# Take-out robot for 1,300 t moulding presses

**Who and why**
- Moulding shops still unload large parts by hand. They want a top-entry, three-axis servo robot with a fenced release place, serviced by their own fitters.
- We build 60 a year.

**What it must do**
- Carry 35 kg, gripper included, with its centre of mass up to 150 mm ahead of the gripper face.
- Take parts from the moving mould half and lay them flat.
- Vertical stroke 1,800 mm; travel along the mould opening at least 1,250 mm; release at least 2,500 mm left of the press centre.
- Moving time over the open mould: 4 s at most for 1,500 mm down, 250 mm in, 250 mm back and 1,500 mm up.
- While travelling, a gripper or part hanging 500 mm below the wrist's axis clears the platen's top.

**Limits**
- Headroom: 3,000 mm above the platen's top.
- Mass with fence: 1,700 kg.
- Nothing stands on the floor beside the press. The fence may cover 1,300 x 1,800 mm.
- Supply: three-phase 200 V, 7.6 kW; air at 0.49 MPa.
- No grease on moulds or parts.

**Safety**
- Stop circuits to ISO 13849-1, category 3.
- No single broken drive part may let the load fall unchecked.

**Must fit**
- Fixed platen 1,760 mm square, tie bars 1,180 mm apart. Its adapter plate has eight M20 threads, 190 and 570 mm either side of centre, in two rows 376 mm apart.
- Press signals: Euromap 67.
- Existing grippers: four M10 screws on 300 x 64 mm; dowels of 10 and 8 mm, 150 mm apart.

**Maker**
- A mid-sized machine builder that cuts, bends, welds, machines, paints and wires, with suppliers for castings, forgings, profiles, plastics, gears, circuit boards and standard automation parts.

The designer's answer:

## What the brief turns into

x runs along the traverse, y across the mould opening, z up from the riser's top.

The wrist carries 35 kg of load and about 8 kg of tool mount. With estimated masses, the lower arm stage with its load comes to 77 kg, everything that moves crosswise to 194 kg and everything that traverses to 474 kg.

The open-mould time sets the acceleration. At 4 m/s², 1,500 mm takes 2√(1.5/4) = 1.22 s and 250 mm takes 0.50 s, so the four moves take 3.4 s.

The worst place is the carriage fully out at x = -2,915 mm with the slide at the tips of the crosswise beams, 1,960 mm from the traverse beam's middle.

## Reaching 1,800 mm down under a 3,000 mm ceiling

| Choice | Taken | Rejected, and why |
|---|---|---|
| Arm | Two stages of 900 mm; highest point 2,711 mm above the platen | One stage must still reach its upper guide block when it is down: 1,162 + 1,800 + 550 = 3,512 mm |
| Crosswise frame | Two beams, arm midway | One beam of the same tube, with the arm 185 mm beside it, twists and swings the lowered tool 2.1 mm sideways |
| Traverse beam | Closed tube 350 x 200 x 8 mm | An open section of equal weight in 12 mm plate is about 300 times softer in twist |
| Traverse drive | Rack and pinion | A belt's free length, and so its stretch, changes along 3 m |
| Flip | Air cylinder | A servo and reducer add mass at the wrist, where each kilogram counts twice in the lift belt's load and four times in its inertia |

The 550 mm riser puts the wrist's axis 635 mm above the platen when the arm is up.

## Holding a load far from the press

The carriage group alone tips the riser with 474 x 9.81 x 2.915 = 13.6 kN m; beam and guard bring this to about 24 kN m. From this the outermost of the eight platen bolts sees 24 x 0.57/(4 x (0.57² + 0.19²)) = 9.5 kN, and the crosswise moment worked out below adds 5.5/(8 x 0.188) = 3.7 kN. A tapered welded support carries the beam out to x = -2,187 mm, so only 728 mm is free under the outermost carriage.

The crosswise overhang twists the beam with 194 x 9.81 x 1.96 = 3.7 kN m, plus about 1.8 kN m from the crosswise frame. Over the free length this moves the lowered tool about 0.9 mm. Each crosswise beam, 100 x 150 x 6 mm, sags 0.9 mm under its half of the slide.

The traverse rails lie 260 mm apart. The same 5.5 kN m puts 5.5/0.26/2 + 1.2 = 11.8 kN on a block, so I take size 35 roller blocks with C = 75 kN. The crosswise beams stand directly over the blocks.

## Four axes, needed against available

| Axis | Needed | Available |
|---|---|---|
| Traverse | 474 x 4 = 1.9 kN | 2 kW, 10:1, 120 mm pinion: 1.0 kN rated, 3.0 peak |
| Crosswise | 194 x 4 = 0.78 kN | 1 kW, 10:1, 40-tooth pulley: 0.59 rated, 1.77 peak |
| Lift, at the mast's belt | 0.88 kN weight + (51 + 4 x 77) x 2 = 1.6 kN | 3 kW, 5:1 and 2:1: 2.18 rated, 6.5 peak |
| Flip | 97 N m static, 137 at 4 m/s² upwards | 3,848 N x 39.5 mm = 152 N m |

These forces leave out friction and rotor inertia.

The lift belt moves the mast. A second belt, looped round two idlers on the mast, moves the arm as far again. Both stages and the load weigh (51 + 2 x 77) x 9.81 = 2.0 kN on the lift belt. That would use up nearly all of the motor's rating, so an 80 mm balance cylinder at 0.25 MPa takes 1.13 kN. If the air fails, the motor's 24 N m brake still holds 5.9 kN at the belt.

The flip needs at least a 100 mm bore; 80 mm gives only 97 N m. Air cylinders that move a load are usually loaded to about 70%. This one lifts only the empty gripper; a part it merely holds or lets down, with 97/152 = 64% at rest and 137/152 = 90% at 4 m/s² upwards.

The arm's two guide blocks stand 280 mm apart and 1,640 mm above the wrist's axis. Play grows about sixfold between the blocks and the wrist, so they are preloaded.

## Stops, falls and broken belts

With the drives cut, a carriage at full speed brings ½ x 474 x 1.885² = 842 J to its shock absorber, and the slide 248 J. No device here is sure to switch off a runaway first, and a motor still pushing at its peak adds 150 J and 89 J over the 50 mm stroke. The sums are 992 J and 337 J; a fifth more, as the masses are estimated and the rotors left out, makes 1,190 J and 404 J. Absorbers of 900 J and 300 J would be overloaded, so the traverse has M45 ones of 1,360 J and the slide M33 ones of 620 J. The lift has only urethane buffers at its ends, where mast, arm and load bring ½ x (51 + 4 x 77) x 1.28² = 294 J at full speed, before the motor's push; absorbers for both ends have still to be sized. If the doubling belt parts, the arm falls at most 955 mm, absorber stroke included: 77 x 9.81 x 0.955 = 721 J. A plate on the arm lands on a 900 J absorber in the mast's foot. That takes at least 721/0.05 = 14 kN, more than the brake holds, so the mast will slip a little; a drop test has to prove the catch.

## Making sixty a year

Sixty robots don't repay casting patterns or injection moulds, but two extrusion dies are worthwhile: each stage needs over 80 m of profile a year.

| Family | Material | Process, and what it asks |
|---|---|---|
| Riser, support, beams | S235 | Laser-cut plate and sawn tube, welded; seats and flanges machined after welding |
| Carriage, wrist, tool plate | Aluminium 6061 | Plate, cut and milled; dowels set the wrist joints |
| Slide | Aluminium 6061 | Bored, then welded; ground shims and self-aligning lift bearings absorb the distortion |
| Mast, arm | Aluminium 6063 | Extruded, sawn, guide seats skimmed; constant section |
| Rack, pinion | C45 | Teeth cut by a gear supplier |
| Shafts, axles | C45, 42CrMo4 | Turned |
| Control box, covers | DC01 | Laser-cut and bent |
| Cap corners, six a robot | PA12 | Printed; no tool |
| Hood ends, two a robot | ABS | Vacuum-formed, 3° draft |
| Guard | 6063 profile, S235 tube | Sawn; profile screwed, top frame welded |

Motors, reducers, guides, belts, cylinders, valves, absorbers and safety relay are bought.

## Getting power to a moving wrist

The control box hangs on the support. Cables and hoses run through chains along the traverse, along the right crosswise beam and up to the arm, then down inside the arm. A small fourth chain carries the mast's earth wire. The valves ride on the carriage, so a single air hose runs through the traverse chain.

## Building and servicing it

Riser and beam come first, then the traverse rails, rack and carriage. Crosswise beams, slide with telescope, wrist, control box, covers and guard follow. The traverse drive lifts out with its pinion through a 132 mm well. Jack screws tension the crosswise, transfer and lift belts once the covers are off.

## Check against the brief

| Target | Verdict |
|---|---|
| 35 kg at 150 mm | To be tested: the sums hold up to 4 m/s², but only 10% of flip torque is spare, which a dip in air pressure can use up. The controller reads the regulator's pressure switch and must bar such lifts below 0.45 MPa |
| Strokes 1,800 and 1,250 mm | Met: 1,800 and 1,415 mm |
| Release at 2,500 mm | Met: 2,780 to 2,915 mm |
| 4 s over the mould | 3.4 s calculated; arm sway to be tested |
| Take upright, lay flat | Met: 90° flip |
| 500 mm hanging clearance | Met: 635 mm |
| Headroom 3,000 mm | Met: 2,711 mm |
| 1,700 kg | 1,340 to 1,500 kg estimated; to be weighed |
| Free floor, fence area | Met: guard hangs from the beam, about 1,160 x 1,570 mm |
| 200 V, 7.6 kW | 6 kW of motors and 0.24 kW of controls; losses and peaks to be measured |
| Air 0.49 MPa | Flip sized at exactly that pressure; to be tested with the load |
| No grease | To be tested: drip plates cover the crosswise beams, but the lift and arm rails rely on wipers |
| Category 3 | Two channels and two contactors; to be validated |
| No unchecked fall | **Missed between the lift motor's brake and the mast.** If the reducer, transfer belt, shaft or lift belt breaks, the balance cylinder slows the fall, but 0.88 kN x 0.905 m = 0.80 kJ ends on two 25 mm buffers. A broken flip rod or crank pin lets the load swing down. A spring-closed brake from slide to lift rail, tripped when the mast outruns its motor, must stop the first fall; its force has to be worked out. An absorber on the wrist, for at least 137 J at 4 m/s² upwards, must catch the tool mount; room for it has still to be found. For the doubling belt, to be tested |
| Platen, tie bars | Met: eight M20 bolts; the wrist reaches 315 mm sideways, and the bars' centres are at 590 mm |
| Euromap 67 | Wired; to be tested on the press |
| Grippers | Met: same screws and dowels |

The guard's 37 mm mesh openings ask for 200 mm to moving parts under ISO 13857. The wrist keeps 239 mm from the outer side at the first release position but only about 104 mm at the end of the traverse, so that side has closed panes of 4 mm polycarbonate instead of mesh. Grippers and parts that reach out further than the wrist must clear the panes and keep 200 mm from the mesh. Two weak spots remain at the guard. The slide can run out to y = -1,960 mm, past the guard's front at -1,450 mm, so a safe crosswise limit must keep the lowered wrist 200 mm behind the door's mesh; the model has none yet. The front is also open for 525 mm under the door, and the whole fence ends at least 410 mm above the platen's lower edge, so the plant has to guard its conveyor and the gap down to the floor before the robot may run.

## Open points

The model that follows still lacks:
- lift-rail brake
- wrist absorber
- lift end absorbers
- safe crosswise limit inside the guard

All four hold up its release.

design.py (build123d, millimetres) builds the pieces and their assembly, and ends with product, the parts list, where each made piece names the folder of its shop programs. Its other words: bodies: what moves as one, the first standing still; joins: how the copies of a body hold; joints: a tree, each at 0 in the pose drawn; stops: copies that meet at the end of a range; loops: pins that close a linkage; couples: gears, screws, belts and cables; cables: drawn only; order: each copy with the way it comes from, and how far; show: about six seconds of the product at work; stands: false if it is held, hung or bolted down; mounted: what a wall, door or bench holds; part_of: the larger machine; yearly: how many are made in a year; spec: the ratings, loads, sizes and flows of such a product; drives: what moves each axis; tools: tool points with their payload. Part 1 of 6:

FILE: design.py
"""Three-axis servo take-out robot for a 1,300 t injection moulding press, with its hanging guard.

All links share one height datum, the top of the riser. x runs from the riser's middle (frame) or the
carriage's middle (all that rides on it); y from the beam's middle (frame, carriage) or the mast's (slide and arm).
"""
import math
from functools import cache

from build123d import *


# ---------------------------------------------------------------- standards
CLEAR = {3: 3.4, 4: 4.5, 5: 5.5, 6: 6.6, 8: 9, 10: 11, 12: 13.5, 16: 17.5, 20: 22}
PITCH = {3: 0.5, 4: 0.7, 5: 0.8, 6: 1, 8: 1.25, 10: 1.5, 12: 1.75, 16: 2, 20: 2.5}
CAP_HEAD = {3: 5.5, 4: 7, 5: 8.5, 6: 10, 8: 13, 10: 16, 12: 18, 16: 24, 20: 30}
BUTTON_HEAD = {3: (5.7, 1.65), 4: (7.6, 2.2), 5: (9.5, 2.75), 6: (10.5, 3.3), 8: (14, 4.4), 10: (17.5, 5.5)}
HEXAGON = {4: (7, 2.8, 3.2), 6: (10, 4, 5.2), 8: (13, 5.3, 6.8), 10: (16, 6.4, 8.4), 12: (18, 7.5, 6), 16: (24, 10, 14.8), 20: (30, 12.5, 18)}  # across flats, head, nut
BEARINGS = {6004: (20, 42, 12, 27), 6005: (25, 47, 12, 32), 22205: (25, 52, 18, 33.6)}  # bore, outside, width, inner ring
SEATS = {number: size[1] - 0.02 for number, size in BEARINGS.items()}  # N7
KEYS, KEY_GAP = {20: (6, 2.8), 25: (8, 3.3)}, 0.3  # DIN 6885: width, depth in the hub
LEAD_IN = 0.5
PRESS, SLIP = -0.02, 0.02  # of a dowel's reamed holes: P7 where it stays, F7 in the piece that it locates
# Profile rails: width, height, screw, pitch, counterbore and its depth; block: height, width, length, screw, hole pattern, thread
GUIDE_35 = dict(w=34, h=29, m=8, pitch=80, bore=14, sunk=12, top=48, wide=100, long=152, block_m=10, holes=(62, 82), thread=14)  # roller blocks, C = 75 kN
GUIDE_30 = dict(w=28, h=26, m=8, pitch=80, bore=14, sunk=12, top=45, wide=60, long=97, block_m=8, holes=(40, 40), thread=10)
GUIDE_25 = dict(w=23, h=22, m=6, pitch=60, bore=11, sunk=9, top=40, wide=48, long=84, block_m=6, holes=(35, 35), thread=11)
BELT_PITCH, BELT_BACK, BELT_WIDE, PITCH_LINE = 8, 2.5, 30, 0.69  # 8M belts; their teeth are left off
PULLEY_FACE, PULLEY_RIM = 31, 1.5
GROOVE_R, GROOVE_DEEP, GROOVE_TIP_R = 2.7, 3.6, 0.8  # the 8M groove of stock pulleys
# Shock absorbers for an emergency stop: thread (x 1.5), stroke, body's length, nut across flats and its height
BIG_ABSORBER, ABSORBER, ARM_ABSORBER = (45, 50, 140, 50, 10), (33, 50, 110, 41, 8), (36, 50, 140, 41, 10)
ABSORBER_NOSE, ABSORBER_BUTTON = 14, 8

# ---------------------------------------------------------------- pose and strokes
DATUM = 1900  # riser top over the guard's lower edge
CARRIAGE_X, SLIDE_Y = -2130, -760
TRAVERSE, CROSSWISE, LIFT, FLIP = (-785, 2215), (-1200, 215), 900, 90  # the working strokes
X_RANGE, Y_RANGE, Z_RANGE = ((a - more, b + more) for (a, b), more in ((TRAVERSE, 20), (CROSSWISE, 15), ((-LIFT, 0), 5)))  # with the overrun before the end stops
RELEASE = -650

# ---------------------------------------------------------------- riser, support and traverse beam
RISER_HIGH, FLANGE, FLANGE_SIZE, RISER_FOOT = 550, 24, (924, 356), (1240, 440)
COLUMN, COLUMN_X = (150, 300, 6, 18), (-315, -165, 165, 315)
GUSSET_X, GUSSET_Y, GUSSET_T = 390, 86, 12
WEB_T, WEB_IN, NOSE_X, NOSE_Z, KNEE_X, KNEE_Z, HEEL_X, FLOOR_R = 8, 159, -2187, 371, -460, 190, 445, 16
WEB_OUT = WEB_IN + WEB_T
WINDOW_X, WINDOW_Z = (-1313, -1170), 485
DIAPHRAGM_X, ROOT_WALL_X = (-456, -930, -1400), 390  # diaphragms
HATCH, HATCH_Z, ROOT_HATCH, ROOT_HATCH_Z, HATCH_T = (540, 277), 240, (250, 105), 257, 2
BEAM_X, BEAM_Z, BEAM_WIDE, BEAM_WALL, BEAM_R = (-3460, 630), (540, 740), 350, 8, 16
BEAM_MID, BEAM_SIDE = sum(BEAM_X) / 2, BEAM_WIDE / 2
SEAT, SEAT_LONG, RAIL_Y, X_RAIL_LONG, EYE_X = (56, 15), 4040, 130, 3880, 2000
RACK_SEAT, DATUM_PIN = (3170, 50), 6  # each rail is pushed against a row of pins
SEAT_TOP = BEAM_Z[1] + SEAT[1]
MODULE, PINION_TEETH, PINION_Y, PINION_FACE, PINION_Z, BACKLASH = 3, 40, 40, 30, 757, 0.2  # rack drive
RACK_PITCH, RACK_TEETH, RACK_BAR, RACK_HOLE_Y = math.pi * MODULE, 336, 30, -16
RACK_X, RACK_Y, RACK_LONG = CARRIAGE_X + 73.5 * RACK_PITCH, PINION_Y - MODULE * PINION_TEETH / 2, RACK_TEETH * RACK_PITCH
CAP_OUT, CAP_R, CAP_WALL, CAP_SHEET, CAP_PALE = 48, {"beam": 30, "tip": 35}, 2.5, 2, 116
SHELF_Y, SHELF_T, SHELF_LONG, SHELF_X, SHORT_SHELF, SHORT_SHELF_X = 425, 3, 500, (-1990, -2525, -3075), 310, -1405
DOG = (60, 16, 25)

# ---------------------------------------------------------------- control box and air inlet
BOX_X, BOX_Y, BOX_Z, BOX_T, BOX_GAP, PANEL_T = (-640, 280), (175, 368), (180, 510), 2, 8, 4
PANEL_Y = BOX_Y[0] + BOX_T + BOX_GAP + PANEL_T
GLAND_X, GLAND_Y, BREAKER_AT, LAMP_AT = (-260, -305, -355, -420), 275, (280, 318), (315, 440)
UNITS = {  # on the box's panel: x, z, width, height, depth
    "Noise filter": (154, 345, 60, 140, 70), "Contactor": (99, 345, 45, 85, 100), "Power supply": (0, 345, 55, 130, 115),
    "Lift amplifier": (-85, 345, 90, 150, 170), "Traverse amplifier": (-185, 345, 90, 150, 170),
    "Crosswise amplifier": (-270, 345, 60, 150, 170), "Motion controller": (-350, 365, 60, 150, 120), "Brake resistor": (-560, 440, 120, 30, 40),
    "Control breaker": (205, 425, 36, 70, 65), "Earth bar": (125, 465, 60, 16, 14), "Safety relay": (-410, 385, 45, 100, 115),
    "Second contactor": (53, 345, 45, 85, 100)}
FAN, FILTER, FAN_AT, FAN_HOLES, ENTRY, ENTRY_AT = (120, 38), (125, 10), (292, 300), 105, (130, 40), (292, 472)  # in the box's far end
LANES = {"Lift": (-40, 4), "Traverse": (-24, 15), "Crosswise": (-10, 26)}  # of each motor's power and encoder cables, from the middle of entry and chain
MOTOR_CABLES, ENCODER_CABLE = {"Lift": 14, "Traverse": 12, "Crosswise": 10}, 7
BUS_LANE, BUS_CABLE, DOOR_LANE, LEAD, AIR_LANE, AIR_HOSE = 43, 8, -55, 4, -57, 16
BOARD_T, BOARD_GAP, INTERLOCK_BOARD, INTERLOCK_AT, VALVE_BOARD, VALVE_BOARD_AT = 1.6, 8, (160, 130), (-520, 335), (120, 80), (-20, 330)
INTERLOCK_PORTS = {"Power supply": (62, -55), "Contactor": (38, -55), "Lift amplifier": (5, -55), "Motion controller": (-40, -55), "Safety relay": (-45, 55),
                   "Lamp": (-12, 55), "Door": (6, 55), "Fan": (24, 55), "Carriage": (52, 55), "Press": (70, 24), "Permits": (70, -24), "Pendant": (-70, 0)}
VALVE_PORTS = {name: (15 * k - 45, -27) for k, name in enumerate(("Home", "Release", "Crosswise", "Arm up", "Tool", "Ejectors", "Valves"))}
VALVE_TRUNK = (-38, 33)
RACK_PLATE_T, PLUG_BOX, PLUG_BOX_X, PLUG_BOX_Z, SOCKET_Z = 6, (190, 100, 285), (-810, -595), 42, (100, 38, -24, -86)
REGULATOR_AT = (395, 235, 500)

# ---------------------------------------------------------------- carriage and crosswise frame
CARRIAGE, CARRIAGE_T = (770, 510), 30
CARRIAGE_Z = (SEAT_TOP + GUIDE_35["top"], SEAT_TOP + GUIDE_35["top"] + CARRIAGE_T)
ARM_X, CROSS, CROSS_Y, END_T, FOOT_BAR = 290, (100, 150, 6, 12), (-2400, 243), 12, (35, 20, 480)
CROSS_Z = (CARRIAGE_Z[1], CARRIAGE_Z[1] + CROSS[1])
CROSS_MID, TIP_Y, TIE_T, TIP_Z, TIP_WIDE, TIP_PALE = sum(CROSS_Z) / 2, CROSS_Y[0] - END_T, 15, (810, 988), 720, 205
Y_RAIL_LONG, Y_RAIL_MID, Y_SEAT = 1860, -1184, (45, 8)
Y_SEAT_TOP = CROSS_Z[1] + Y_SEAT[1]
EYE_BOSS, EYE_BOSS_AT = (50, 35), (-ARM_X, -2340)  # a fifth sling holds the crosswise beams up, so that the robot hangs level
DRIP_T, DRIP_LIP, DRIP_Y, DRIP_IN, DRIP_OUT, DRIP_BAR = 2, 17, (-2410, -290), 222, (450, 552), 30
DRIP_Z = CROSS_Z[0] - DRIP_BAR - DRIP_T
DRIP_AT, PAD_AT, PAD = (-2240, -1700, -1100, -600), (-2350, -1285), (136, 60, 18)
CROSS_TEETH, CROSS_DRIVE_Y, CROSS_IDLER_Y, IDLER_LIFT, MOTOR_POST, MOTOR_PLATE_T = 40, 120, -2172, 4.5, 47, 12
DRIVE_PLATE, DRIVE_PLATE_T, PINION_WELL = (184, 148), 10, 132  # the traverse drive lifts out with its pinion
MOTOR_PLATE_Z = CROSS_Z[1] + MOTOR_POST
HOOD_WIDE, HOOD_Y, HOOD_Z, HOOD_R, HOOD_T = 770, (-115, 495), (1025, 1330), 45, 1.5
BEZEL_DEEP, BEZEL_LAP, BEZEL_T, BEZEL_DRAFT, BEZEL_SUNK, HOOD_PANEL = 85, 20, 2.5, 3, 6, (650, 190)
TRAY, TRAY_Y, TRAY_T = 810, (225, 452), 8
# Gear motors: motor square and length, reducer diameter and length, pilot, bolt circle, bolt, shaft, collar's reach, shaft's reach
GEAR_MOTORS = {"Traverse": (130, 175, 115, 110, 80, 100, 10, 25, 56, 85.5), "Crosswise": (100, 140, 80, 90, 60, 70, 6, 20, 23.5, 54),
               "Lift": (130, 220, 115, 110, 80, 100, 10, 25, 32, 62.5)}
REDUCTION, ENCODER, PLUG_REACH = {"Traverse": 10, "Crosswise": 10, "Lift": 5}, 35, 25
SWITCH_LONG, SWITCH_GAP = 90, 2

# ---------------------------------------------------------------- slide, telescope and wrist
SLIDE_T, FLOOR_Z, BLOCK_SEAT = 20, 797, (52, 110, 3)  # the blocks' seats are sunk into the deck
DECK_Z, DECK_Y, DECK_NOSE, ARM_WELL_Y, Y_BLOCK_AT = Y_SEAT_TOP + GUIDE_25["top"] - BLOCK_SEAT[2], (-100, 230), -125, 180, (-50, 185)
MAST, MAST_Z, MAST_FOOT_T, MAST_HEAD_T = (150, 70), (737, 2097), 20, 15
MAST_SIDE, MAST_FACE = MAST[0] / 2, MAST[1] / 2
SHIM = 1  # ground to thickness and taper at assembly, to take up what the slide's welding leaves
SIDE_X, SIDE_Y, SIDE_TOP, CHEEK_X, CHEEK_TOP = MAST_SIDE + GUIDE_25["top"] + SHIM, (-12, 72), 1165, 56, 1167
Z_RAIL_LONG, Z_RAIL_MID, Z_RAIL_Y, Z_BLOCK_AT = 1320, 1437, 15, (865, 1120)
ARM_RAIL_X, ARM_RAIL_LONG, ARM_RAIL_MID, ARM_BLOCK_AT = -30, 1340, 1415, (1725, 2005)
DOUBLING_X, DOUBLING_Z, DOUBLING_TEETH, MAST_WALL = 40, (777, 2040), 24, 16
TAKE_UP, AXLE_NUT, SPIGOT, SPIGOT_PLAY = 4, (30, 25, 55), (18, 10), 0.05  # the upper idler's travel each way; the nuts inside the mast, and the axles' spigots in them
LIFT_BELT, LIFT_BELT_Y, LIFT_TEETH, ROLLER_D, ROLLER_HALF, DRIVE_Y, DRIVE_Z = 75, -41, 32, 85, 43, -170, 990
TRANSFER_TEETH, TRANSFER_X, LIFT_MOTOR_Z = (24, 48), 88, 1183.6  # 680 mm belt
MOTOR_TRAVEL, TENSION_T, MOTOR_CHEEK, JACK_GAP = (-6, 2), 4, 58, 10  # the lift motor sinks to take its belt, and is jacked up
LIFT_CLAMP, LIFT_CLAMP_Z, LIFT_CLAMP_SLOT, BELT_TOOTH, CLAMPED_TEETH = (108, 56, 15), (765, 2064), 16, (5.4, 3.4), 6
BALANCE_AT, BALANCE_D, BALANCE_LONG, BALANCE_ROD, BALANCE_BORE, BALANCE_ENDS, PISTON = (-160, -58), 88, 1040, 25, 80, (30, 20), 30
LIFT_KEY, TRANSFER_KEY, KEY_FLOOR = (0, 63), (TRANSFER_X + 15, 28), 8.5  # middle and length
KEYWAYS = (LIFT_KEY, (TRANSFER_X + 18, 44))  # the second runs out of the shaft's end
COVER_X, COVER_Y, COVER_Z, COVER_T = (-125, 135), -250, (868, 1112, 1275), 1.5
ROLLER_GUARD_Y, FLOOR_NOTCH_Y, CLAMP_COVER_GAP = -160, -74, 9
ARM, ARM_Z, ARM_FLANGE, ARM_FLANGE_T = (130, 80, 6, 6), (557, 2045), (184, 110), 15
ARM_WALLS = (12, 10)  # of the arm's extrusion, at the front where the blocks sit and at the rear
ARM_FRONT = MAST_FACE + GUIDE_30["top"]
ARM_Y = ARM_FRONT + ARM[1] / 2
ARM_WINDOW, ARM_WINDOW_AT = (30, 45), (113, 600)
CATCH, CATCH_X, CATCH_Z, CATCH_ABSORBER_AT, ARM_UP_Z = (16, 100), (-110, -15), 1807, (-92, 68), 1085  # they stop the arm if its belt parts, and sense it
CLAMP_LONG, CLAMP_HIGH, CLAMP_SLOT, CLAMP_PAD, CLAMP_AT = 110, 43, 33.2, 6, dict(crosswise=60, slide=965, arm=1865)
CLAMP_GROOVE, CLAMP_JAWS, CLAMP_PLAY, KEEPER, DIMPLE = (5.9, 3.4), (24, 11), 1.5, (2, 2.8), (6.5, 1)  # grooved and plain jaw; the pad's lip and its screws' seats
RUNNING_GAP = 5  # between the arm and what it passes
WRIST_X, WRIST_T, WRIST_Y, WRIST_TOP, WRIST_BAR, WRIST_COVER_Z = 82, 15, (55, 210), 415, (135, 190), (192, 410)
PIVOT, CRANK, ANCHOR, HUB_R, FORK = (105, 85), 60, (125, 382), 32, (22, 38)
CRANK_PIN = (PIVOT[0] + CRANK * math.cos(math.radians(FLIP / 2)), PIVOT[1] + CRANK * math.sin(math.radians(FLIP / 2)))
FLIP_REACH, FLIP_BODY, FLIP_BORE, FLIP_SQUARE = math.dist(ANCHOR, CRANK_PIN), (35, 185), 100, 115
ANCHOR_D, ANCHOR_SEAT, CRANK_HALF, CRANK_PIN_HOLE = 20, (20.05, 5), 25, 15.97
TOOL, TOOL_Z, TOOL_CHEEK_X, TOOL_CHEEK_T = (370, 100), (-30, 20), 100, 20
TOOL_PINS = {-75: 10, 75: 8}  # unequal dowels on the tool let it go on one way only
COUPLER_Z, HOSE_HOLE_Z = 372, 1740
# Cable chains: width, thickness, height over the bend, fixed run, moving run, link pitch
CHAINS = {"Traverse": (145, 50, 252, 1460, 480, 65), "Crosswise": (125, 36, 225, 350, 800, 50),
          "Arm": (70, 36, 286, 950, 130, 45), "Mast": (20, 24, 124, 490, 100, 30)}
ARM_CHAIN_X, MAST_CHAIN_X, MAST_CHAIN_Y, CROSS_CHAIN_X, STAND_T, CHAIN_WALL = 433, 199, -23, 450, 3, 5

# ---------------------------------------------------------------- guard
GUARD_X, GUARD_Y, GUARD_TOP, BAR = (-3355, -2215), (-1450, 60), -700, 40
STRUT, HANGER, BRACE_ANGLE, BRACE_REACH = (50, 100, 3, 6), (100, 220, 12), 39, (1350, 480)
GUARD_RAIL_Z, TIE_Z = (GUARD_TOP - 1.5 * BAR, -1280, -DATUM + BAR / 2), (-1000, -1600)
DOOR_Z, HINGE_Z, MESH_PITCH, MESH_WIRE, MESH_LAP = (-1375, -745), (-830, -1235), 40, 3, 10
MESH_NOTCH, PANE_T = (3, 12), 4
SIDE_RAIL_LONG, REAR_RAIL_LONG = GUARD_Y[1] - GUARD_Y[0] - 2 * BAR, GUARD_X[1] - GUARD_X[0] - 4 * BAR
DOOR_WIDE, DOOR_STILE_LONG = GUARD_X[1] - GUARD_X[0] - BAR, DOOR_Z[1] - DOOR_Z[0] - 2 * BAR


# ================================================================ drawing aids
CUT = Mode.SUBTRACT
SKETCH_PLANE = {"x": Plane.YZ, "y": Plane.XZ, "z": Plane.XY}


def point(axis, level, u, v):
    """u and v are the other two coordinates, in the order x, y, z."""
    return {"x": (level, u, v), "y": (u, level, v), "z": (u, v, level)}[axis]


def on(side, level, spots):
    """Places on a face that looks toward side ("+z", "-y"), with their z out of the face."""
    way = point(side[1], 1 if side[0] == "+" else -1, 0, 0)
    return [Plane(point(side[1], level, *spot), z_dir=way).location for spot in spots]


def grid(us, vs):
    return [(u, v) for u in us for v in vs]


def pair(half, middle=0):
    return (middle - half, middle + half)


def row(count, pitch, middle=0):
    return [middle + (k - (count - 1) / 2) * pitch for k in range(count)]


def polar(r, degrees, centre=(0, 0)):
    return (centre[0] + r * math.cos(math.radians(degrees)), centre[1] + r * math.sin(math.radians(degrees)))


def ring(d, count, start=45, centre=(0, 0)):
    return [polar(d / 2, start + 360 * k / count, centre) for k in range(count)]


def each(places, inner):
    return [a * b for a in places for b in inner]


def levels(places, zs):
    return each(places, [Pos(0, 0, z) for z in zs])


def rectangle(us, vs, r=0):
    return [(us[0], vs[0], r), (us[1], vs[0], r), (us[1], vs[1], r), (us[0], vs[1], r)]


def centred(size, r=0, centre=(0, 0)):
    return rectangle(pair(size[0] / 2, centre[0]), pair(size[1] / 2, centre[1]), r)


def mirrored(corners):
    """An outline from its right half."""
    return corners + [(-c[0], *c[1:]) for c in reversed(corners)]


def outline(corners):
    """A sketch through (u, v) or (u, v, radius) corners."""
    with BuildSketch() as sketch:
        Polygon(*[c[:2] for c in corners], align=None)
        for u, v, r in [c for c in corners if len(c) == 3 and c[2]]:
            fillet(sketch.vertices().sort_by_distance((u, v, 0))[0], r)
    return sketch.sketch


def strip(path, t, r):
    """The section of a bent sheet: path is one face, the metal lies to its left, r is the inner radius."""
    ways = [(Vector(*b) - Vector(*a)).normalized() for a, b in zip(path, path[1:])]
    near, far = [], []
    for p, a, b in zip(path, ways[:1] + ways, ways + ways[-1:]):
        turn = round(a.cross(b).Z, 6)
        q = Vector(*p) + Vector(-a.Y - b.Y, a.X + b.X) * (t / (1 + a.dot(b)))
        near.append((*p, turn and (r + t if turn > 0 else r)))
        far.append((q.X, q.Y, turn and (r if turn > 0 else r + t)))
    return near + far[::-1]


def prism(axis, span, shape, mode=Mode.ADD):
    """Extrudes corners or a sketch along an axis, between two levels."""
    sketch = outline(shape) if isinstance(shape, list) else shape
    extrude(Pos(point(axis, span[0], 0, 0)) * (SKETCH_PLANE[axis] * sketch), span[1] - span[0], dir=point(axis, 1, 0, 0), mode=mode)


def block(xs, ys, zs, mode=Mode.ADD):
    with Locations((sum(xs) / 2, sum(ys) / 2, sum(zs) / 2)):
        Box(abs(xs[1] - xs[0]), abs(ys[1] - ys[0]), abs(zs[1] - zs[0]), mode=mode)


def boss(places, d, span, mode=Mode.ADD):
    with Locations(*[p * Pos(0, 0, sum(span) / 2) for p in places]):
        Cylinder(d / 2, abs(span[1] - span[0]), mode=mode)


def drill(places, d, depth, below=0):
    boss(places, d, (-below - depth, -below), CUT)


def clear(places, m, depth, below=0):
    drill(places, CLEAR[m], depth, below)


def tap(places, m, depth, below=0, blind=False):
    drill(places, m, depth, below)
    if blind:
        drill(places, m - PITCH[m], 3 * PITCH[m], below + depth)


def counterbore(places, m, grip, sunk):
    """The places are where the heads bear, sunk below the face."""
    clear(places, m, grip)
    boss(places, CAP_HEAD[m] + 1 + (m > 8), (0, sunk), CUT)


def dowel_hole(places, d, fit, depth):
    drill(places, d + fit, depth)


def bearing_seat(places, number, through):
    """A seat with a lead-in, and a shoulder that touches the outer ring only."""
    _, outside, width, _ = BEARINGS[number]
    drill(places, SEATS[number], width)
    drill(places, outside - 6, through)
    lead_in(places, SEATS[number])


def lead_in(places, d):
    with Locations(*[p * Pos(0, 0, -LEAD_IN / 2) for p in places]):
        Cone(d / 2, d / 2 + LEAD_IN, LEAD_IN, mode=CUT)


def turned(profile, mode=Mode.ADD):
    """Revolves (radius, z) corners about z."""
    revolve(Plane.XZ * outline(profile), Axis.Z, mode=mode)


def hollow_section(w, h, wall, r):
    with BuildSketch() as sketch:
        RectangleRounded(w, h, r)
        if r > wall:
            RectangleRounded(w - 2 * wall, h - 2 * wall, r - wall, mode=CUT)
        else:
            Rectangle(w - 2 * wall, h - 2 * wall, mode=CUT)
    return sketch.sketch


def slot(length, width):
    with BuildSketch() as sketch:
        SlotOverall(length, width)
    return sketch.sketch


def hexagon(across_flats):
    with BuildSketch() as sketch:
        RegularPolygon(across_flats / 2, 6, major_radius=False)
    return sketch.sketch


def gear(module, teeth, tip, backlash):
    """Involute teeth of 20 degrees, one of them on +x."""
    r, alpha = module * teeth / 2, math.radians(20)
    base, root = r * math.cos(alpha), r - 1.25 * module
    half = (math.pi * module / 2 - backlash) / (2 * r) + math.tan(alpha) - alpha
    radii = [max(base, root) + (tip / 2 - max(base, root)) * f for f in (0, 0.4, 1)]
    flank = [(q, math.degrees(half - math.tan(a := math.acos(base / q)) + a)) for q in radii]
    arcs = [[polar(q, side * a) for q, a in flank] for side in (-1, 1)] + [[polar(tip / 2, side * flank[2][1]) for side in (-1, 0, 1)]]
    arcs.append([polar(root, a) for a in (flank[0][1], 180 / teeth, 360 / teeth - flank[0][1])])
    tooth = [Edge.make_three_point_arc(*arc) for arc in arcs]
    if root < base:
        tooth += [Edge.make_line(polar(root, side * flank[0][1]), polar(base, side * flank[0][1])) for side in (-1, 1)]
    return Face(Wire([edge.rotate(Axis.Z, 360 * k / teeth) for k in range(teeth) for edge in tooth]))


def keyed_bore(d, length):
    drill(on("+z", length, CENTRE), d, length)
    lead_in(on("+z", length, CENTRE) + on("-z", 0, CENTRE), d)
    block((0, d / 2 + KEYS[d][1]), pair(KEYS[d][0] / 2), (0, length), CUT)


def pulley_d(teeth):
    return teeth * BELT_PITCH / math.pi - 2 * PITCH_LINE


def datum_pins(guide, count, pitch):
    """Along one flank of a rail that lies along x on z = 0."""
    return on("+z", 0, grid(row(count, pitch), [(guide["w"] + DATUM_PIN) / 2]))


def absorber_reach(size):
    """From the face of its stop to its button."""
    return ABSORBER_NOSE + size[1] + ABSORBER_BUTTON


def rail_holes(guide, length):
    """Where the heads bear in a rail that lies along x on z = 0."""
    count = int((length - 20) // guide["pitch"]) + 1
    return on("+z", guide["h"] - guide["sunk"], grid(row(count, guide["pitch"]), [0]))


def block_holes(guide, grip):
    return on("+z", guide["top"] + grip, grid(pair(guide["holes"][0] / 2), pair(guide["holes"][1] / 2)))


def frame(origin, x, z):
    return Plane(origin, x_dir=x, z_dir=z).location


CENTRE, HERE = [(0, 0)], [Location()]
X, Y, Z = Vector(1, 0, 0), Vector(0, 1, 0), Vector(0, 0, 1)
HALF_TURN = Rot(0, 0, 180)

# ================================================================ where things sit and where their screws go
BASE = Pos(0, 0, DATUM)
CAR = BASE * Pos(CARRIAGE_X, 0, 0)
SLIDE = CAR * Pos(0, SLIDE_Y, 0)

PLATEN_BOLTS = on("+z", FLANGE - RISER_HIGH, grid(pair(190) + pair(570), pair(188)))  # to suit the press's adapter plate
FIXTURE_HOLES = grid(COLUMN_X, pair(130))  # hold the flanges while their faces are milled
RISER_SCREWS = {side: on("-z", -FLANGE, grid([side * 436], row(4, GUSSET_Y))) for side in (-1, 1)}
HATCHES = [Pos(0, -WEB_OUT, HATCH_Z), Pos(0, WEB_OUT, HATCH_Z) * HALF_TURN]
HATCH_SCREWS = on("-y", -HATCH_T, grid(row(3, HATCH[0] / 2 - 15), pair(HATCH[1] / 2 - 15)))
ROOT_HATCH_AT = Pos(ROOT_WALL_X, 0, ROOT_HATCH_Z) * Rot(0, 0, 90)
ROOT_HATCH_SCREWS = on("-y", -HATCH_T, grid(pair(ROOT_HATCH[0] / 2 - 15), pair(ROOT_HATCH[1] / 2 - 15)))
X_RAILS = [Pos(BEAM_MID, y, SEAT_TOP) for y in pair(RAIL_Y)]
X_BLOCKS = [Pos(x, y, SEAT_TOP) for x, y in grid(pair(ARM_X), pair(RAIL_Y))]
X_BLOCK_SCREWS = each(X_BLOCKS, block_holes(GUIDE_35, CARRIAGE_T - 11))
X_RAIL_PINS = datum_pins(GUIDE_35, 9, 480)
EYES = on("+z", SEAT_TOP, grid(pair(EYE_X, BEAM_MID), pair(RAIL_Y)))
RACK_AT = Pos(RACK_X, RACK_Y, SEAT_TOP)
RACK_SCREWS = on("+z", RACK_BAR, grid(row(16, 200), [RACK_HOLE_Y]))
RACK_PINS = on("+z", 0, grid(row(3, 1400), [RACK_HOLE_Y]))
BUFFER, TOP_BUFFER, STOP_T = (25, 25, 6), (30, 55, 8), 20  # diameter, height, stud
X_STOPS = [Pos(CARRIAGE_X + X_RANGE[0] - CARRIAGE[0] / 2 - absorber_reach(BIG_ABSORBER), 0, BEAM_Z[1]),
           Pos(CARRIAGE_X + X_RANGE[1] + CARRIAGE[0] / 2 + absorber_reach(BIG_ABSORBER), 0, BEAM_Z[1]) * HALF_TURN]
X_ABSORBER = on("+x", 0, [(0, sum(CARRIAGE_Z) / 2 - BEAM_Z[1])])
X_SWITCHES = on("+z", CARRIAGE_Z[1], grid(pair(120), [-70]))
X_DOGS = [Pos(x, -70, BEAM_Z[1]) for x in (120, CARRIAGE_X + RELEASE - 120)]  # over the mould, and over the place of release
DOG_SCREWS = on("+z", DOG[2] - 6, grid(pair(20), [0]))
CAP_ENDS = [Pos(BEAM_X[1], 0, sum(BEAM_Z) / 2), Pos(BEAM_X[0], 0, sum(BEAM_Z) / 2) * HALF_TURN]
BEAM_HALF, TIP_HALF = (BEAM_Z[1] - BEAM_Z[0]) / 2, (TIP_Z[1] - TIP_Z[0]) / 2
TIP_END = Pos(0, TIP_Y, sum(TIP_Z) / 2) * Rot(0, 0, -90)
# End caps: half height inside, reach of the top, of the side's tip and of the bottom, pale half width, half width, screws' x and y
CAPS = {"beam": (BEAM_HALF, -22, -205, -30, CAP_PALE, BEAM_SIDE + CAP_WALL, -12, 135), "tip": (TIP_HALF, -130, -175, -25, TIP_PALE, TIP_WIDE / 2, TIE_T / 2, 270)}


def cap_screws(kind, wall, ys):
    return [p for side, sign in (("+z", 1), ("-z", -1)) for p in on(side, sign * (CAPS[kind][0] + wall), grid([CAPS[kind][6]], ys))]


CORNER_SCREWS = {kind: cap_screws(kind, CAP_WALL, pair(CAPS[kind][7])) for kind in CAPS}
PALE_SCREWS = {kind: cap_screws(kind, CAP_SHEET, pair(CAPS[kind][4] - 35)) for kind in CAPS}
SHELVES = [Pos(x, BEAM_SIDE, BEAM_Z[0]) for x in SHELF_X]
SHORT_SHELF_AT = Pos(SHORT_SHELF_X, BEAM_SIDE, BEAM_Z[0])


def shelf_screws(length):
    return on("+y", SHELF_T, grid(row(3, length / 2 - 35), [55]))


SHELF_SCREWS = each(SHELVES, shelf_screws(SHELF_LONG)) + each([SHORT_SHELF_AT], shelf_screws(SHORT_SHELF))
CHAIN_AT = {"Traverse": Pos(SHORT_SHELF_X, 328, BEAM_Z[0] + SHELF_T), "Crosswise": frame((CROSS_CHAIN_X, -1150, DRIP_Z + DRIP_T), Y, Z),
            "Arm": frame((ARM_CHAIN_X, ARM_Y, DECK_Z + SLIDE_T + 20), -Z, -X), "Mast": frame((MAST_CHAIN_X, MAST_CHAIN_Y, DECK_Z + SLIDE_T + 20), -Z, -X)}
CHAIN_ON = {name: origin * CHAIN_AT[name] for name, origin in zip(CHAINS, (BASE, CAR, SLIDE, SLIDE))}


def chain_screws(name, grip):
    return on("-z", -grip, grid((-15, -40), pair(58) if name == "Traverse" else [0]))


def chain_end_holes(name, origin):
    """Where a chain's moving end is screwed on. The chain is drawn rigid, on the link of its fixed end, so these screws are left out."""
    _, _, high, fixed, moving, _ = CHAINS[name]
    return each([origin.inverse() * CHAIN_ON[name] * Pos(moving - fixed, 0, high)], chain_screws(name, 0))


STANDS = [Pos(ARM_CHAIN_X, ARM_Y, DECK_Z + SLIDE_T), Pos(MAST_CHAIN_X, MAST_CHAIN_Y, DECK_Z + SLIDE_T)]
STAND_SCREWS = on("+z", STAND_T, grid([26], pair(22)))
BOX_SCREWS = on("+y", PANEL_Y, [(-590, 485), (230, 470), (-590, 240), (-320, 235)])
BOX_LID_SCREWS = [p for side, z in (("+z", BOX_Z[1] + BOX_T), ("-z", BOX_Z[0] - BOX_T)) for p in on(side, z, grid(row(3, 400, sum(BOX_X) / 2), [BOX_Y[1] - 12]))]
UNIT_AT = {name: frame((x, PANEL_Y, z), -X, Y) for name, (x, z, *_) in UNITS.items()}
UNIT_EARS = {name: on("+z", 2, grid([0], pair(size[3] / 2 + 7))) for name, size in UNITS.items()}
UNIT_SCREWS = [UNIT_AT[name] * p for name in UNITS for p in UNIT_EARS[name]]
INTERLOCK_BOARD_AT = frame((INTERLOCK_AT[0], PANEL_Y + BOARD_GAP, INTERLOCK_AT[1]), -X, Y)
VALVE_BOARD_ON = Pos(*VALVE_BOARD_AT, CARRIAGE_Z[0] + BOARD_GAP)


def board_holes(size):
    return grid(pair(size[0] / 2 - 5), pair(size[1] / 2 - 5))


INTERLOCK_SCREWS = each([INTERLOCK_BOARD_AT], on("+z", BOARD_T, board_holes(INTERLOCK_BOARD)))
VALVE_BOARD_SCREWS = each([VALVE_BOARD_ON], on("+z", BOARD_T, board_holes(VALVE_BOARD)))
TOP_GLAND = (245, 320)
GLANDS = on("-z", BOX_Z[0], grid(GLAND_X, [GLAND_Y])) + on("+z", BOX_Z[1], [TOP_GLAND])
LID_NUTS, CLINCH_HOLE = each(BOX_LID_SCREWS, on("-z", -2 * BOX_T, CENTRE)), 5.4
FAN_SCREWS = on("-x", BOX_X[0] - FILTER[1], grid(pair(FAN_HOLES / 2, FAN_AT[0]), pair(FAN_HOLES / 2, FAN_AT[1])))
# Earth studs: inside the box, on its lid, under the box, and on the support beside it
STUD_LONG, STUD_FLANGE = 16, (14, 2)
EARTH_STUDS = (on("-z", BOX_Z[1] - BOX_T, [(264, 268)]) + on("-y", BOX_Y[1] + BOX_T, [(60, 470)]) + on("-z", BOX_Z[0], [(-190, 205)])
               + on("+y", WEB_OUT, [(-190, 60)]))
BREAKER_ON = frame((BOX_X[1], *BREAKER_AT), Y, X)
BREAKER_SCREWS = on("+z", 0, grid(pair(58), pair(40)))
RACK_PLATE_SCREWS = on("+y", WEB_OUT + RACK_PLATE_T, [(-900, 300), (-690, 300), (-420, 140), (-320, 140)])
PLUG_BOXES = [Pos(x, WEB_OUT, PLUG_BOX_Z) for x in PLUG_BOX_X]
PLUG_BOX_SCREWS = on("+y", RACK_PLATE_T, grid(pair(70), pair(110)))
PLUGS = each(PLUG_BOXES, [Pos(0, -PLUG_BOX[1], z) for z in SOCKET_Z[2:]])
PLUG_SCREWS = on("-y", -34, grid(pair(67), [0]))
SOCKET_THREADS = each([Pos(0, -PLUG_BOX[1], z) for z in SOCKET_Z], PLUG_SCREWS)
REGULATOR_SCREWS = on("+y", WEB_OUT + 3, grid(pair(42, REGULATOR_AT[0] - 2), [420]))

BEAMS = [Pos(x, 0, CROSS_MID) for x in pair(ARM_X)]
FOOT_BARS = [Pos(x, 0, CROSS_Z[0]) * turn for middle in pair(ARM_X) for x, turn in zip(pair((CROSS[0] + FOOT_BAR[0]) / 2, middle), (Location(), HALF_TURN))]
FOOT_PIN = on("+z", 0, [(0, 170)])  # two dowels, 340 apart, square each beam to the traverse
FOOT_SCREWS = on("+z", FOOT_BAR[1], grid([0], pair(40) + pair(210)))
END_PLATES = [p * Pos(0, CROSS_Y[0], 0) for p in BEAMS] + [p * Pos(0, CROSS_Y[1], 0) * HALF_TURN for p in BEAMS]
TIE_SCREWS = on("-y", -END_T - TIE_T, grid(pair(25), pair(48)))
Y_RAILS = [frame((x, Y_RAIL_MID, Y_SEAT_TOP), Y, Z) for x in pair(ARM_X)]
Y_RAIL_PINS = datum_pins(GUIDE_25, 5, 450)
Y_BLOCKS = [frame((x, y, Y_SEAT_TOP), Y, Z) for x, y in grid(pair(ARM_X), Y_BLOCK_AT)]
Y_BLOCK_SCREWS = each(Y_BLOCKS, block_holes(GUIDE_25, SLIDE_T - BLOCK_SEAT[2]))
Y_STOPS = [frame((-ARM_X, SLIDE_Y + Y_RANGE[0] + DECK_NOSE - absorber_reach(ABSORBER), CROSS_Z[1]), Y, Z),
           frame((-ARM_X, SLIDE_Y + Y_RANGE[1] + DECK_Y[1] + absorber_reach(ABSORBER), CROSS_Z[1]), -Y, Z)]
Y_ABSORBER = on("+x", 0, [(0, DECK_Z + SLIDE_T / 2 - CROSS_Z[1])])
Y_SWITCH = on("+z", DECK_Z + SLIDE_T, [(33 - ARM_X, 70)])
Y_DOGS = [frame((33 - ARM_X, SLIDE_Y + 70 + end, CROSS_Z[1]), Y, Z) for end in CROSSWISE]
DRIP_BARS = [Pos(x, y, CROSS_Z[0]) for x, y in grid(pair(ARM_X), DRIP_AT + PAD_AT)]


def drip_screws(xs, ys, grip=0):
    return on("-z", DRIP_Z - grip, [(x + d, y) for x, y in grid(xs, ys) for d in pair(26)])


PAD_GRIP = 10
DRIVE_PLATE_SCREWS = on("+z", CARRIAGE_Z[1] + DRIVE_PLATE_T, grid(pair(76), pair(60, PINION_Y)))
DRIVE_AT = {"Traverse": Pos(0, PINION_Y, CARRIAGE_Z[1] + DRIVE_PLATE_T), "Crosswise": Pos(ARM_X, CROSS_DRIVE_Y, MOTOR_PLATE_Z + MOTOR_PLATE_T) * Rot(0, 0, 90),
            "Lift": frame((CHEEK_X, DRIVE_Y, LIFT_MOTOR_Z), Y, -X)}
DRIVE_GRIP = {"Traverse": DRIVE_PLATE_T, "Crosswise": MOTOR_PLATE_T, "Lift": SLIDE_T + TENSION_T}
REDUCER_SCREWS = {name: on("-z", -DRIVE_GRIP[name], ring(size[5], 4)) for name, size in GEAR_MOTORS.items()}
MOTOR_POST_SCREWS = on("+z", MOTOR_PLATE_Z + MOTOR_PLATE_T, grid(pair(26, ARM_X), pair(80, CROSS_DRIVE_Y)))
MOTOR_PLATE = (100, 200)
JACK_LUG_AT = frame((ARM_X, CROSS_DRIVE_Y - MOTOR_PLATE[1] / 2 - 6, CROSS_Z[1]), Y, Z)
JACK_HOLE = on("+x", 0, [(0, MOTOR_POST + MOTOR_PLATE_T / 2)])
CROSS_PULLEY_AT = Pos(ARM_X, CROSS_DRIVE_Y, CROSS_Z[1] + IDLER_LIFT) * Rot(0, 0, 90)
PULLEY_SET_SCREW = on("+x", 10 + KEYS[20][1] - KEY_GAP + 12, [(0, PULLEY_FACE / 2)])
CROSS_IDLER_AT = Pos(ARM_X, CROSS_IDLER_Y, CROSS_Z[1])
DOUBLING_AT = [frame((DOUBLING_X, MAST_FACE, z), X, Y) for z in DOUBLING_Z]
AXLE_NUTS = [place * Pos(0, 0, -MAST_WALL) for place in DOUBLING_AT]
TAKE_UP_SCREW = on("+z", MAST_Z[1] + MAST_HEAD_T, [(DOUBLING_X, MAST_FACE - MAST_WALL - AXLE_NUT[1] / 2)])
AXLE_HEAD, WELD_NUT_COLLAR = 3, 12.5
AXLE_SCREW = on("+z", IDLER_LIFT + PULLEY_FACE + AXLE_HEAD, CENTRE)
POST_SPOTS = grid(pair(170), (-5, 210))
POST_SCREWS, HOOD_SCREWS = on("-z", CARRIAGE_Z[0], POST_SPOTS), on("+z", HOOD_Z[1], POST_SPOTS)
HOOD_MID = sum(HOOD_Z) / 2
BEZELS = [frame((0, HOOD_Y[0] + BEZEL_DEEP, HOOD_MID), X, -Y), frame((0, HOOD_Y[1] - BEZEL_DEEP, HOOD_MID), -X, Y)]
BEZEL_SCREWS = [p for side, x in zip(("-x", "+x"), pair(HOOD_WIDE / 2)) for p in on(side, x, grid(pair(90), [BEZEL_LAP / 2]))]
HOOD_PANEL_SCREWS = on("+z", BEZEL_DEEP - BEZEL_SUNK + HOOD_T, grid(pair(HOOD_PANEL[0] / 2 - 18), pair(HOOD_PANEL[1] / 2 - 18)))
HOOD_NUTS = (each(BEZEL_SCREWS, on("-z", -HOOD_T - BEZEL_T - (BEZEL_LAP / 2 + 4) * math.tan(math.radians(BEZEL_DRAFT)), CENTRE))
             + each(HOOD_PANEL_SCREWS, on("-z", -HOOD_T - BEZEL_T, CENTRE)))
TRAY_SCREWS = on("-z", CARRIAGE_Z[0] - TRAY_T, grid(pair(90) + pair(310), [240]))
APRON_SCREWS = on("+z", CARRIAGE_Z[1] + 2, grid(pair(160), [-100]))
VALVE_COVER_SCREWS = on("+z", CARRIAGE_Z[0] + 2, grid(row(3, 320, 50), [430]))
AIR_UNITS = {"Valve block": (125, 350, 130, 80, 110), "Vacuum ejector": (255, 330, 80, 90, 80), "Air manifold": (355, 375, 50, 50, 200)}
AIR_UNIT_AT = {name: Pos(x, y, CARRIAGE_Z[0]) for name, (x, y, *_) in AIR_UNITS.items()}
AIR_UNIT_EARS = {name: on("+z", 2, grid([0], pair(size[3] / 2 + 7))) for name, size in AIR_UNITS.items()}
AIR_UNIT_SCREWS = [AIR_UNIT_AT[name] * p for name in AIR_UNITS for p in AIR_UNIT_EARS[name]]

Z_RAILS = [frame((side * MAST_SIDE, Z_RAIL_Y, Z_RAIL_MID), Z, X * side) for side in (-1, 1)]
Z_BLOCKS = {side: [frame((side * MAST_SIDE, Z_RAIL_Y, z), Z, X * side) for z in Z_BLOCK_AT] for side in (-1, 1)}
Z_BLOCK_SCREWS = {side: each(Z_BLOCKS[side], block_holes(GUIDE_25, SHIM + SLIDE_T)) for side in (-1, 1)}
ARM_RAIL = frame((ARM_RAIL_X, MAST_FACE, ARM_RAIL_MID), Z, Y)
ARM_BLOCKS = [frame((ARM_RAIL_X, MAST_FACE, z), Z, Y) for z in ARM_BLOCK_AT]
ARM_BLOCK_SCREWS = each(ARM_BLOCKS, block_holes(GUIDE_30, ARM_WALLS[0]))
ARM_RUN, SLIDE_RUN = pair(pulley_d(DOUBLING_TEETH) / 2, DOUBLING_X)
CLAMPS = dict(crosswise=frame((ARM_X - pulley_d(CROSS_TEETH) / 2, CLAMP_AT["crosswise"], DECK_Z), Y, Z), arm=frame((ARM_RUN, ARM_FRONT, CLAMP_AT["arm"]), -Z, Y),
              slide=frame((SLIDE_RUN, ARM_FRONT, CLAMP_AT["slide"]), Z, Y))
CLAMP_GAP, CLAMP_MIDDLE = BELT_BACK + CLAMP_PAD + CLAMP_PLAY, KEEPER[1] + BELT_WIDE / 2 + 0.2 - CLAMP_HIGH
CLAMP_GROOVES = on("-z", -CLAMP_HIGH, grid(row(13, BELT_PITCH), [CLAMP_GROOVE[0] / 2 - CLAMP_GROOVE[1]]))  # for six teeth of each belt end
PAD_SCREW_TIPS = on("+y", BELT_BACK + CLAMP_PAD - DIMPLE[1], grid(pair(26), [CLAMP_MIDDLE]))  # one behind each belt end
SLIDE_CLAMP_SCREWS = on("+y", SIDE_X + SLIDE_T - SLIDE_RUN, grid(pair(42), [CLAMP_MIDDLE]))


def clamp_screws(grip):
    return on("+z", grip, grid(row(3, 38), [-14]))


ROLLER_Y = LIFT_BELT_Y - BELT_BACK - ROLLER_D / 2
ROLLER_Z = pair((pulley_d(LIFT_TEETH) + ROLLER_D) / 2 + BELT_BACK, DRIVE_Z)
ROLLERS = [frame((0, ROLLER_Y, z), Y, X) for z in ROLLER_Z]
LIFT_SHAFT_AT = frame((0, DRIVE_Y, DRIVE_Z), Y, X)
LIFT_PULLEY_FACE, CHEEK_OUT, WASHER_T = 80, CHEEK_X + SLIDE_T, 4
SMALL_PULLEY_AT = frame((TRANSFER_X, DRIVE_Y, LIFT_MOTOR_Z), Y, X)
MOTOR_FLANGE_Z = LIFT_MOTOR_Z + MOTOR_CHEEK + JACK_GAP + TENSION_T
MOTOR_JACKS = on("+z", MOTOR_FLANGE_Z, grid([CHEEK_X + 6], pair(40, DRIVE_Y)))  # they stand on the cheek's top
LIFT_CLAMPS = [Pos(0, -MAST_FACE, z) * Rot(0, turn, 0) for z, turn in zip(LIFT_CLAMP_Z, (180, 0))]
BELT_SEAT_T = -MAST_FACE - LIFT_BELT_Y
LIFT_CLAMP_SCREWS, BELT_SEAT_SCREWS = (on("-y", -BELT_SEAT_T - LIFT_CLAMP[2], grid(pair(46), zs)) for zs in (pair(15), [0]))
CLAMP_COVER_SCREWS = on("-y", -BELT_SEAT_T - LIFT_CLAMP[2] - CLAMP_COVER_GAP - COVER_T, grid(pair(25), [0]))
LIFT_JACK_Y, MAST_END_Y = LIFT_BELT_Y - (BELT_BACK + LIFT_CLAMP[2]) / 2, -58
LIFT_JACKS = on("-z", MAST_Z[0] - MAST_FOOT_T, [(0, LIFT_JACK_Y)]) + on("+z", MAST_Z[1] + MAST_HEAD_T, [(0, LIFT_JACK_Y)])  # they draw the belt tight
MAST_END_SPOTS = grid(pair(67), pair(20))
MAST_FOOT_SCREWS, MAST_HEAD_SCREWS = on("-z", MAST_Z[0] - MAST_FOOT_T, MAST_END_SPOTS), on("+z", MAST_Z[1] + MAST_HEAD_T, MAST_END_SPOTS)
MAST_CAP_SCREWS = on("+z", MAST_Z[1] + MAST_HEAD_T + 2, grid((15, 47), [25]))
LIFT_BUFFERS = on("+z", CHEEK_TOP, grid(pair(CHEEK_X + SLIDE_T / 2), [-63]))
TOP_BUFFER_AT = on("-z", FLOOR_Z, [(-160, 8)])
BALANCE_ON = Pos(*BALANCE_AT, FLOOR_Z + SLIDE_T)
BALANCE_SCREWS = on("-z", -SLIDE_T, ring(66, 4))
COVER_SCREWS = on("-y", COVER_Y, grid(pair(CHEEK_X + SLIDE_T / 2), (900, 1085)))
ROLLER_GUARD_SCREWS = on("+z", FLOOR_Z + SLIDE_T + COVER_T, grid(pair(35), [-93]))
CATCH_SCREWS = on("-y", ARM_FRONT - 7.5, grid((-52, -24), pair(35, CATCH_Z + CATCH[1] / 2)))
CATCH_ABSORBER = on("+z", CATCH_Z + Z_RANGE[0] - absorber_reach(ARM_ABSORBER), [CATCH_ABSORBER_AT])
ARM_DOG_AT = frame((-ARM[0] / 2, ARM_Y, ARM_UP_Z + 10), Z, -X)
SWITCH_BRACKET_X = -125
ARM_SWITCH = on("-x", SWITCH_BRACKET_X - STAND_T, [(ARM_Y, ARM_UP_Z)])
SWITCH_BRACKET_SCREWS = on("+z", DECK_Z + SLIDE_T + STAND_T, grid([SWITCH_BRACKET_X - 26], pair(14, ARM_Y)))
CHAIN_ARM_SCREWS = on("+x", ARM[0] / 2 + STAND_T, grid(pair(18, ARM_Y), (1800, 1840)))
FLANGE_SCREWS = on("+z", ARM_Z[0], grid(pair(79), pair(38, ARM_Y)))
FLANGE_PINS = on("+z", ARM_Z[0] - ARM_FLANGE_T, grid(pair(79), [ARM_Y]))
NECK_Z = (WRIST_TOP, ARM_Z[0] - 2 * ARM_FLANGE_T)
NECK_HOLES, HOSE_HOLE = grid(pair(16, ARM_Y), (450, 485)), 24
NECK_BUSHES, ARM_BUSH = on("-x", -ARM[0] / 2, NECK_HOLES), on("+x", ARM[0] / 2, [(ARM_Y, HOSE_HOLE_Z)])
WRIST_OUT = WRIST_X + WRIST_T
WRIST_BAR_Y = (WRIST_Y[0] + 10, WRIST_Y[1] - 10)

WRIST_SPOTS = grid(row(3, 50, sum(WRIST_Y) / 2), [WRIST_TOP - WRIST_T / 2]) + grid(WRIST_BAR_Y, pair(15, sum(WRIST_BAR) / 2))
WRIST_SCREWS = {side: on(face, side * WRIST_OUT, WRIST_SPOTS) for side, face in ((-1, "-x"), (1, "+x"))}
WRIST_PINS = {side: on(face, side * WRIST_X, grid(pair(25, sum(WRIST_Y) / 2), [WRIST_TOP - WRIST_T / 2])) for side, face in ((-1, "-x"), (1, "+x"))}
THROTTLE_AT, THROTTLE_HOSE = frame((WRIST_OUT, 75, 365), Y, X), (114, 208)
ANCHOR_SCREWS = {side: on(face, side * WRIST_OUT, [ANCHOR]) for side, face in ((-1, "-x"), (1, "+x"))}
WRIST_COVERS = [Pos(0, WRIST_Y[0], sum(WRIST_COVER_Z) / 2), Pos(0, WRIST_Y[1], sum(WRIST_COVER_Z) / 2) * HALF_TURN]
WRIST_COVER_SCREWS = on("-y", -COVER_T, grid(pair(WRIST_X + WRIST_T / 2), pair(88)))
PIVOT_AT = frame((0, *PIVOT), Y, X)
FLIP_CYLINDER_AT = frame((0, *ANCHOR), X, (0, CRANK_PIN[0] - ANCHOR[0], CRANK_PIN[1] - ANCHOR[1]))
FLIP_PORTS = on("-x", -FLIP_SQUARE / 2, [(26, FLIP_BODY[0] + 10)]) + on("+x", FLIP_SQUARE / 2, [(26, FLIP_BODY[1] - 12)])
TOOL_NOTCH, TOOL_GRIP = (90, 14), 25
TOOL_SCREWS = on("-z", TOOL_Z[1] - TOOL_GRIP, grid(pair(TOOL_CHEEK_X + TOOL_CHEEK_T / 2) + pair(13), pair(19, PIVOT[0])))
TOOL_KNOBS = [p for side, x in zip(("-x", "+x"), pair(TOOL[0] / 2)) for p in on(side, x, [(PIVOT[0], sum(TOOL_Z) / 2)])]
FLIP_STOP = on("-z", PIVOT[1] + HUB_R + HEXAGON[10][1], [(0, WRIST_BAR_Y[0])])
COUPLER_SCREWS = on("-x", -WRIST_OUT - STAND_T, grid(pair(18, 100), [338]))
COUPLERS = on("+z", COUPLER_Z, grid(row(4, 38, -238), pair(15, 100)))
TOOL_COUPLERS = on("+z", TOOL_Z[1], grid([-135], pair(14, PIVOT[0])))
SOCKET_ON = frame((-WRIST_OUT, 105, 265), Y, -X)
SOCKET_EARS = on("+z", 2, grid([0], pair(37)))

STRUT_AT = [Pos(x, GUARD_Y[1] - STRUT[1] / 2, BEAM_Z[0]) for x in (GUARD_X[0] + STRUT[0] / 2, GUARD_X[1] - STRUT[0] / 2)]
HANGER_BOLTS = on("-z", -HANGER[2], grid(row(3, 33), pair(82)))
SIDES_X, ENDS_Y = (GUARD_X[0] + BAR / 2, GUARD_X[1] - BAR / 2), (GUARD_Y[0] + BAR / 2, GUARD_Y[1] - BAR / 2)
GUARD_MID, REAR_POST_X = (sum(GUARD_X) / 2, sum(GUARD_Y) / 2), (SIDES_X[0] + BAR, SIDES_X[1] - BAR)
SIDE_HANG, REAR_HANG = row(3, 500), pair(350)
BAR_TUBE = (BAR, BAR, 2.5, 5)
HANG_BOLTS = on("+z", GUARD_TOP - BAR + BAR_TUBE[2], [(x, GUARD_MID[1] + d) for x, d in grid(SIDES_X, SIDE_HANG)] + [(GUARD_MID[0] + d, ENDS_Y[1]) for d in REAR_HANG])
CORE = BAR / 4  # half the profile's core; screw heads bear on it
POST_JOINTS = on("-y", -CORE, grid([0], GUARD_RAIL_Z))
FRONT_POSTS = [Pos(x, ENDS_Y[0], 0) for x in SIDES_X]
CORNER_POSTS = [Pos(x, ENDS_Y[1], 0) * HALF_TURN for x in SIDES_X]
REAR_POSTS = [Pos(x, ENDS_Y[1], 0) * Rot(0, 0, turn) for x, turn in zip(REAR_POST_X, (-90, 90))]
CORNER_TIES = on("-x", SIDES_X[0] - CORE, grid([ENDS_Y[1]], TIE_Z)) + on("+x", SIDES_X[1] + CORE, grid([ENDS_Y[1]], TIE_Z))
DOOR_AT = Pos(GUARD_X[1] - DOOR_WIDE / 2, GUARD_Y[0] - BAR / 2 - 2, sum(DOOR_Z) / 2)
DOOR_HALF = DOOR_STILE_LONG / 2 + BAR / 2
DOOR_JOINTS = on("+z", CORE, grid(pair(DOOR_WIDE / 2 - BAR / 2), [0]))
DOOR_RAILS = [DOOR_AT * Pos(0, 0, DOOR_HALF), DOOR_AT * Rot(180, 0, 0) * Pos(0, 0, DOOR_HALF)]
HINGES = [Pos(SIDES_X[0], GUARD_Y[0], z) for z in HINGE_Z]
HINGE_PIN, DOOR_SWING = (BAR / 2 - 9, -BAR - 12), 100
POST_LEAF_SCREWS, DOOR_LEAF_SCREWS = on("-y", -5, grid([0], pair(22))), on("-x", BAR / 2 - 5, grid([-BAR / 2 - 2], [0]))
DOOR_SENSOR = (38, 50, 13)
DOOR_SENSORS = [frame((GUARD_X[1], y, HINGE_Z[0]), Y, X) for y in (ENDS_Y[0], DOOR_AT.position.Y)]  # the switch on the post, its magnet on the door
DOOR_CATCH = on("-y", GUARD_Y[0], [(SIDES_X[1], HINGE_Z[1] + 22)])


# ================================================================ riser, support and traverse beam
def column_windows(zs):
    for x in COLUMN_X:
        prism("z", zs, centred((90, 230), 20, (x, 0)), CUT)
    clear(on("+z", zs[1], FIXTURE_HOLES), 6, zs[1] - zs[0])


def make_riser_foot():
    with BuildPart() as p:
        prism("z", (-RISER_HIGH, FLANGE - RISER_HIGH), centred(RISER_FOOT, 10))
        column_windows((-RISER_HIGH, 0))
        clear(PLATEN_BOLTS, 20, FLANGE)
    return p.part


def make_riser_column():
    with BuildPart() as p:
        prism("z", (FLANGE - RISER_HIGH, -FLANGE), hollow_section(*COLUMN))
    return p.part
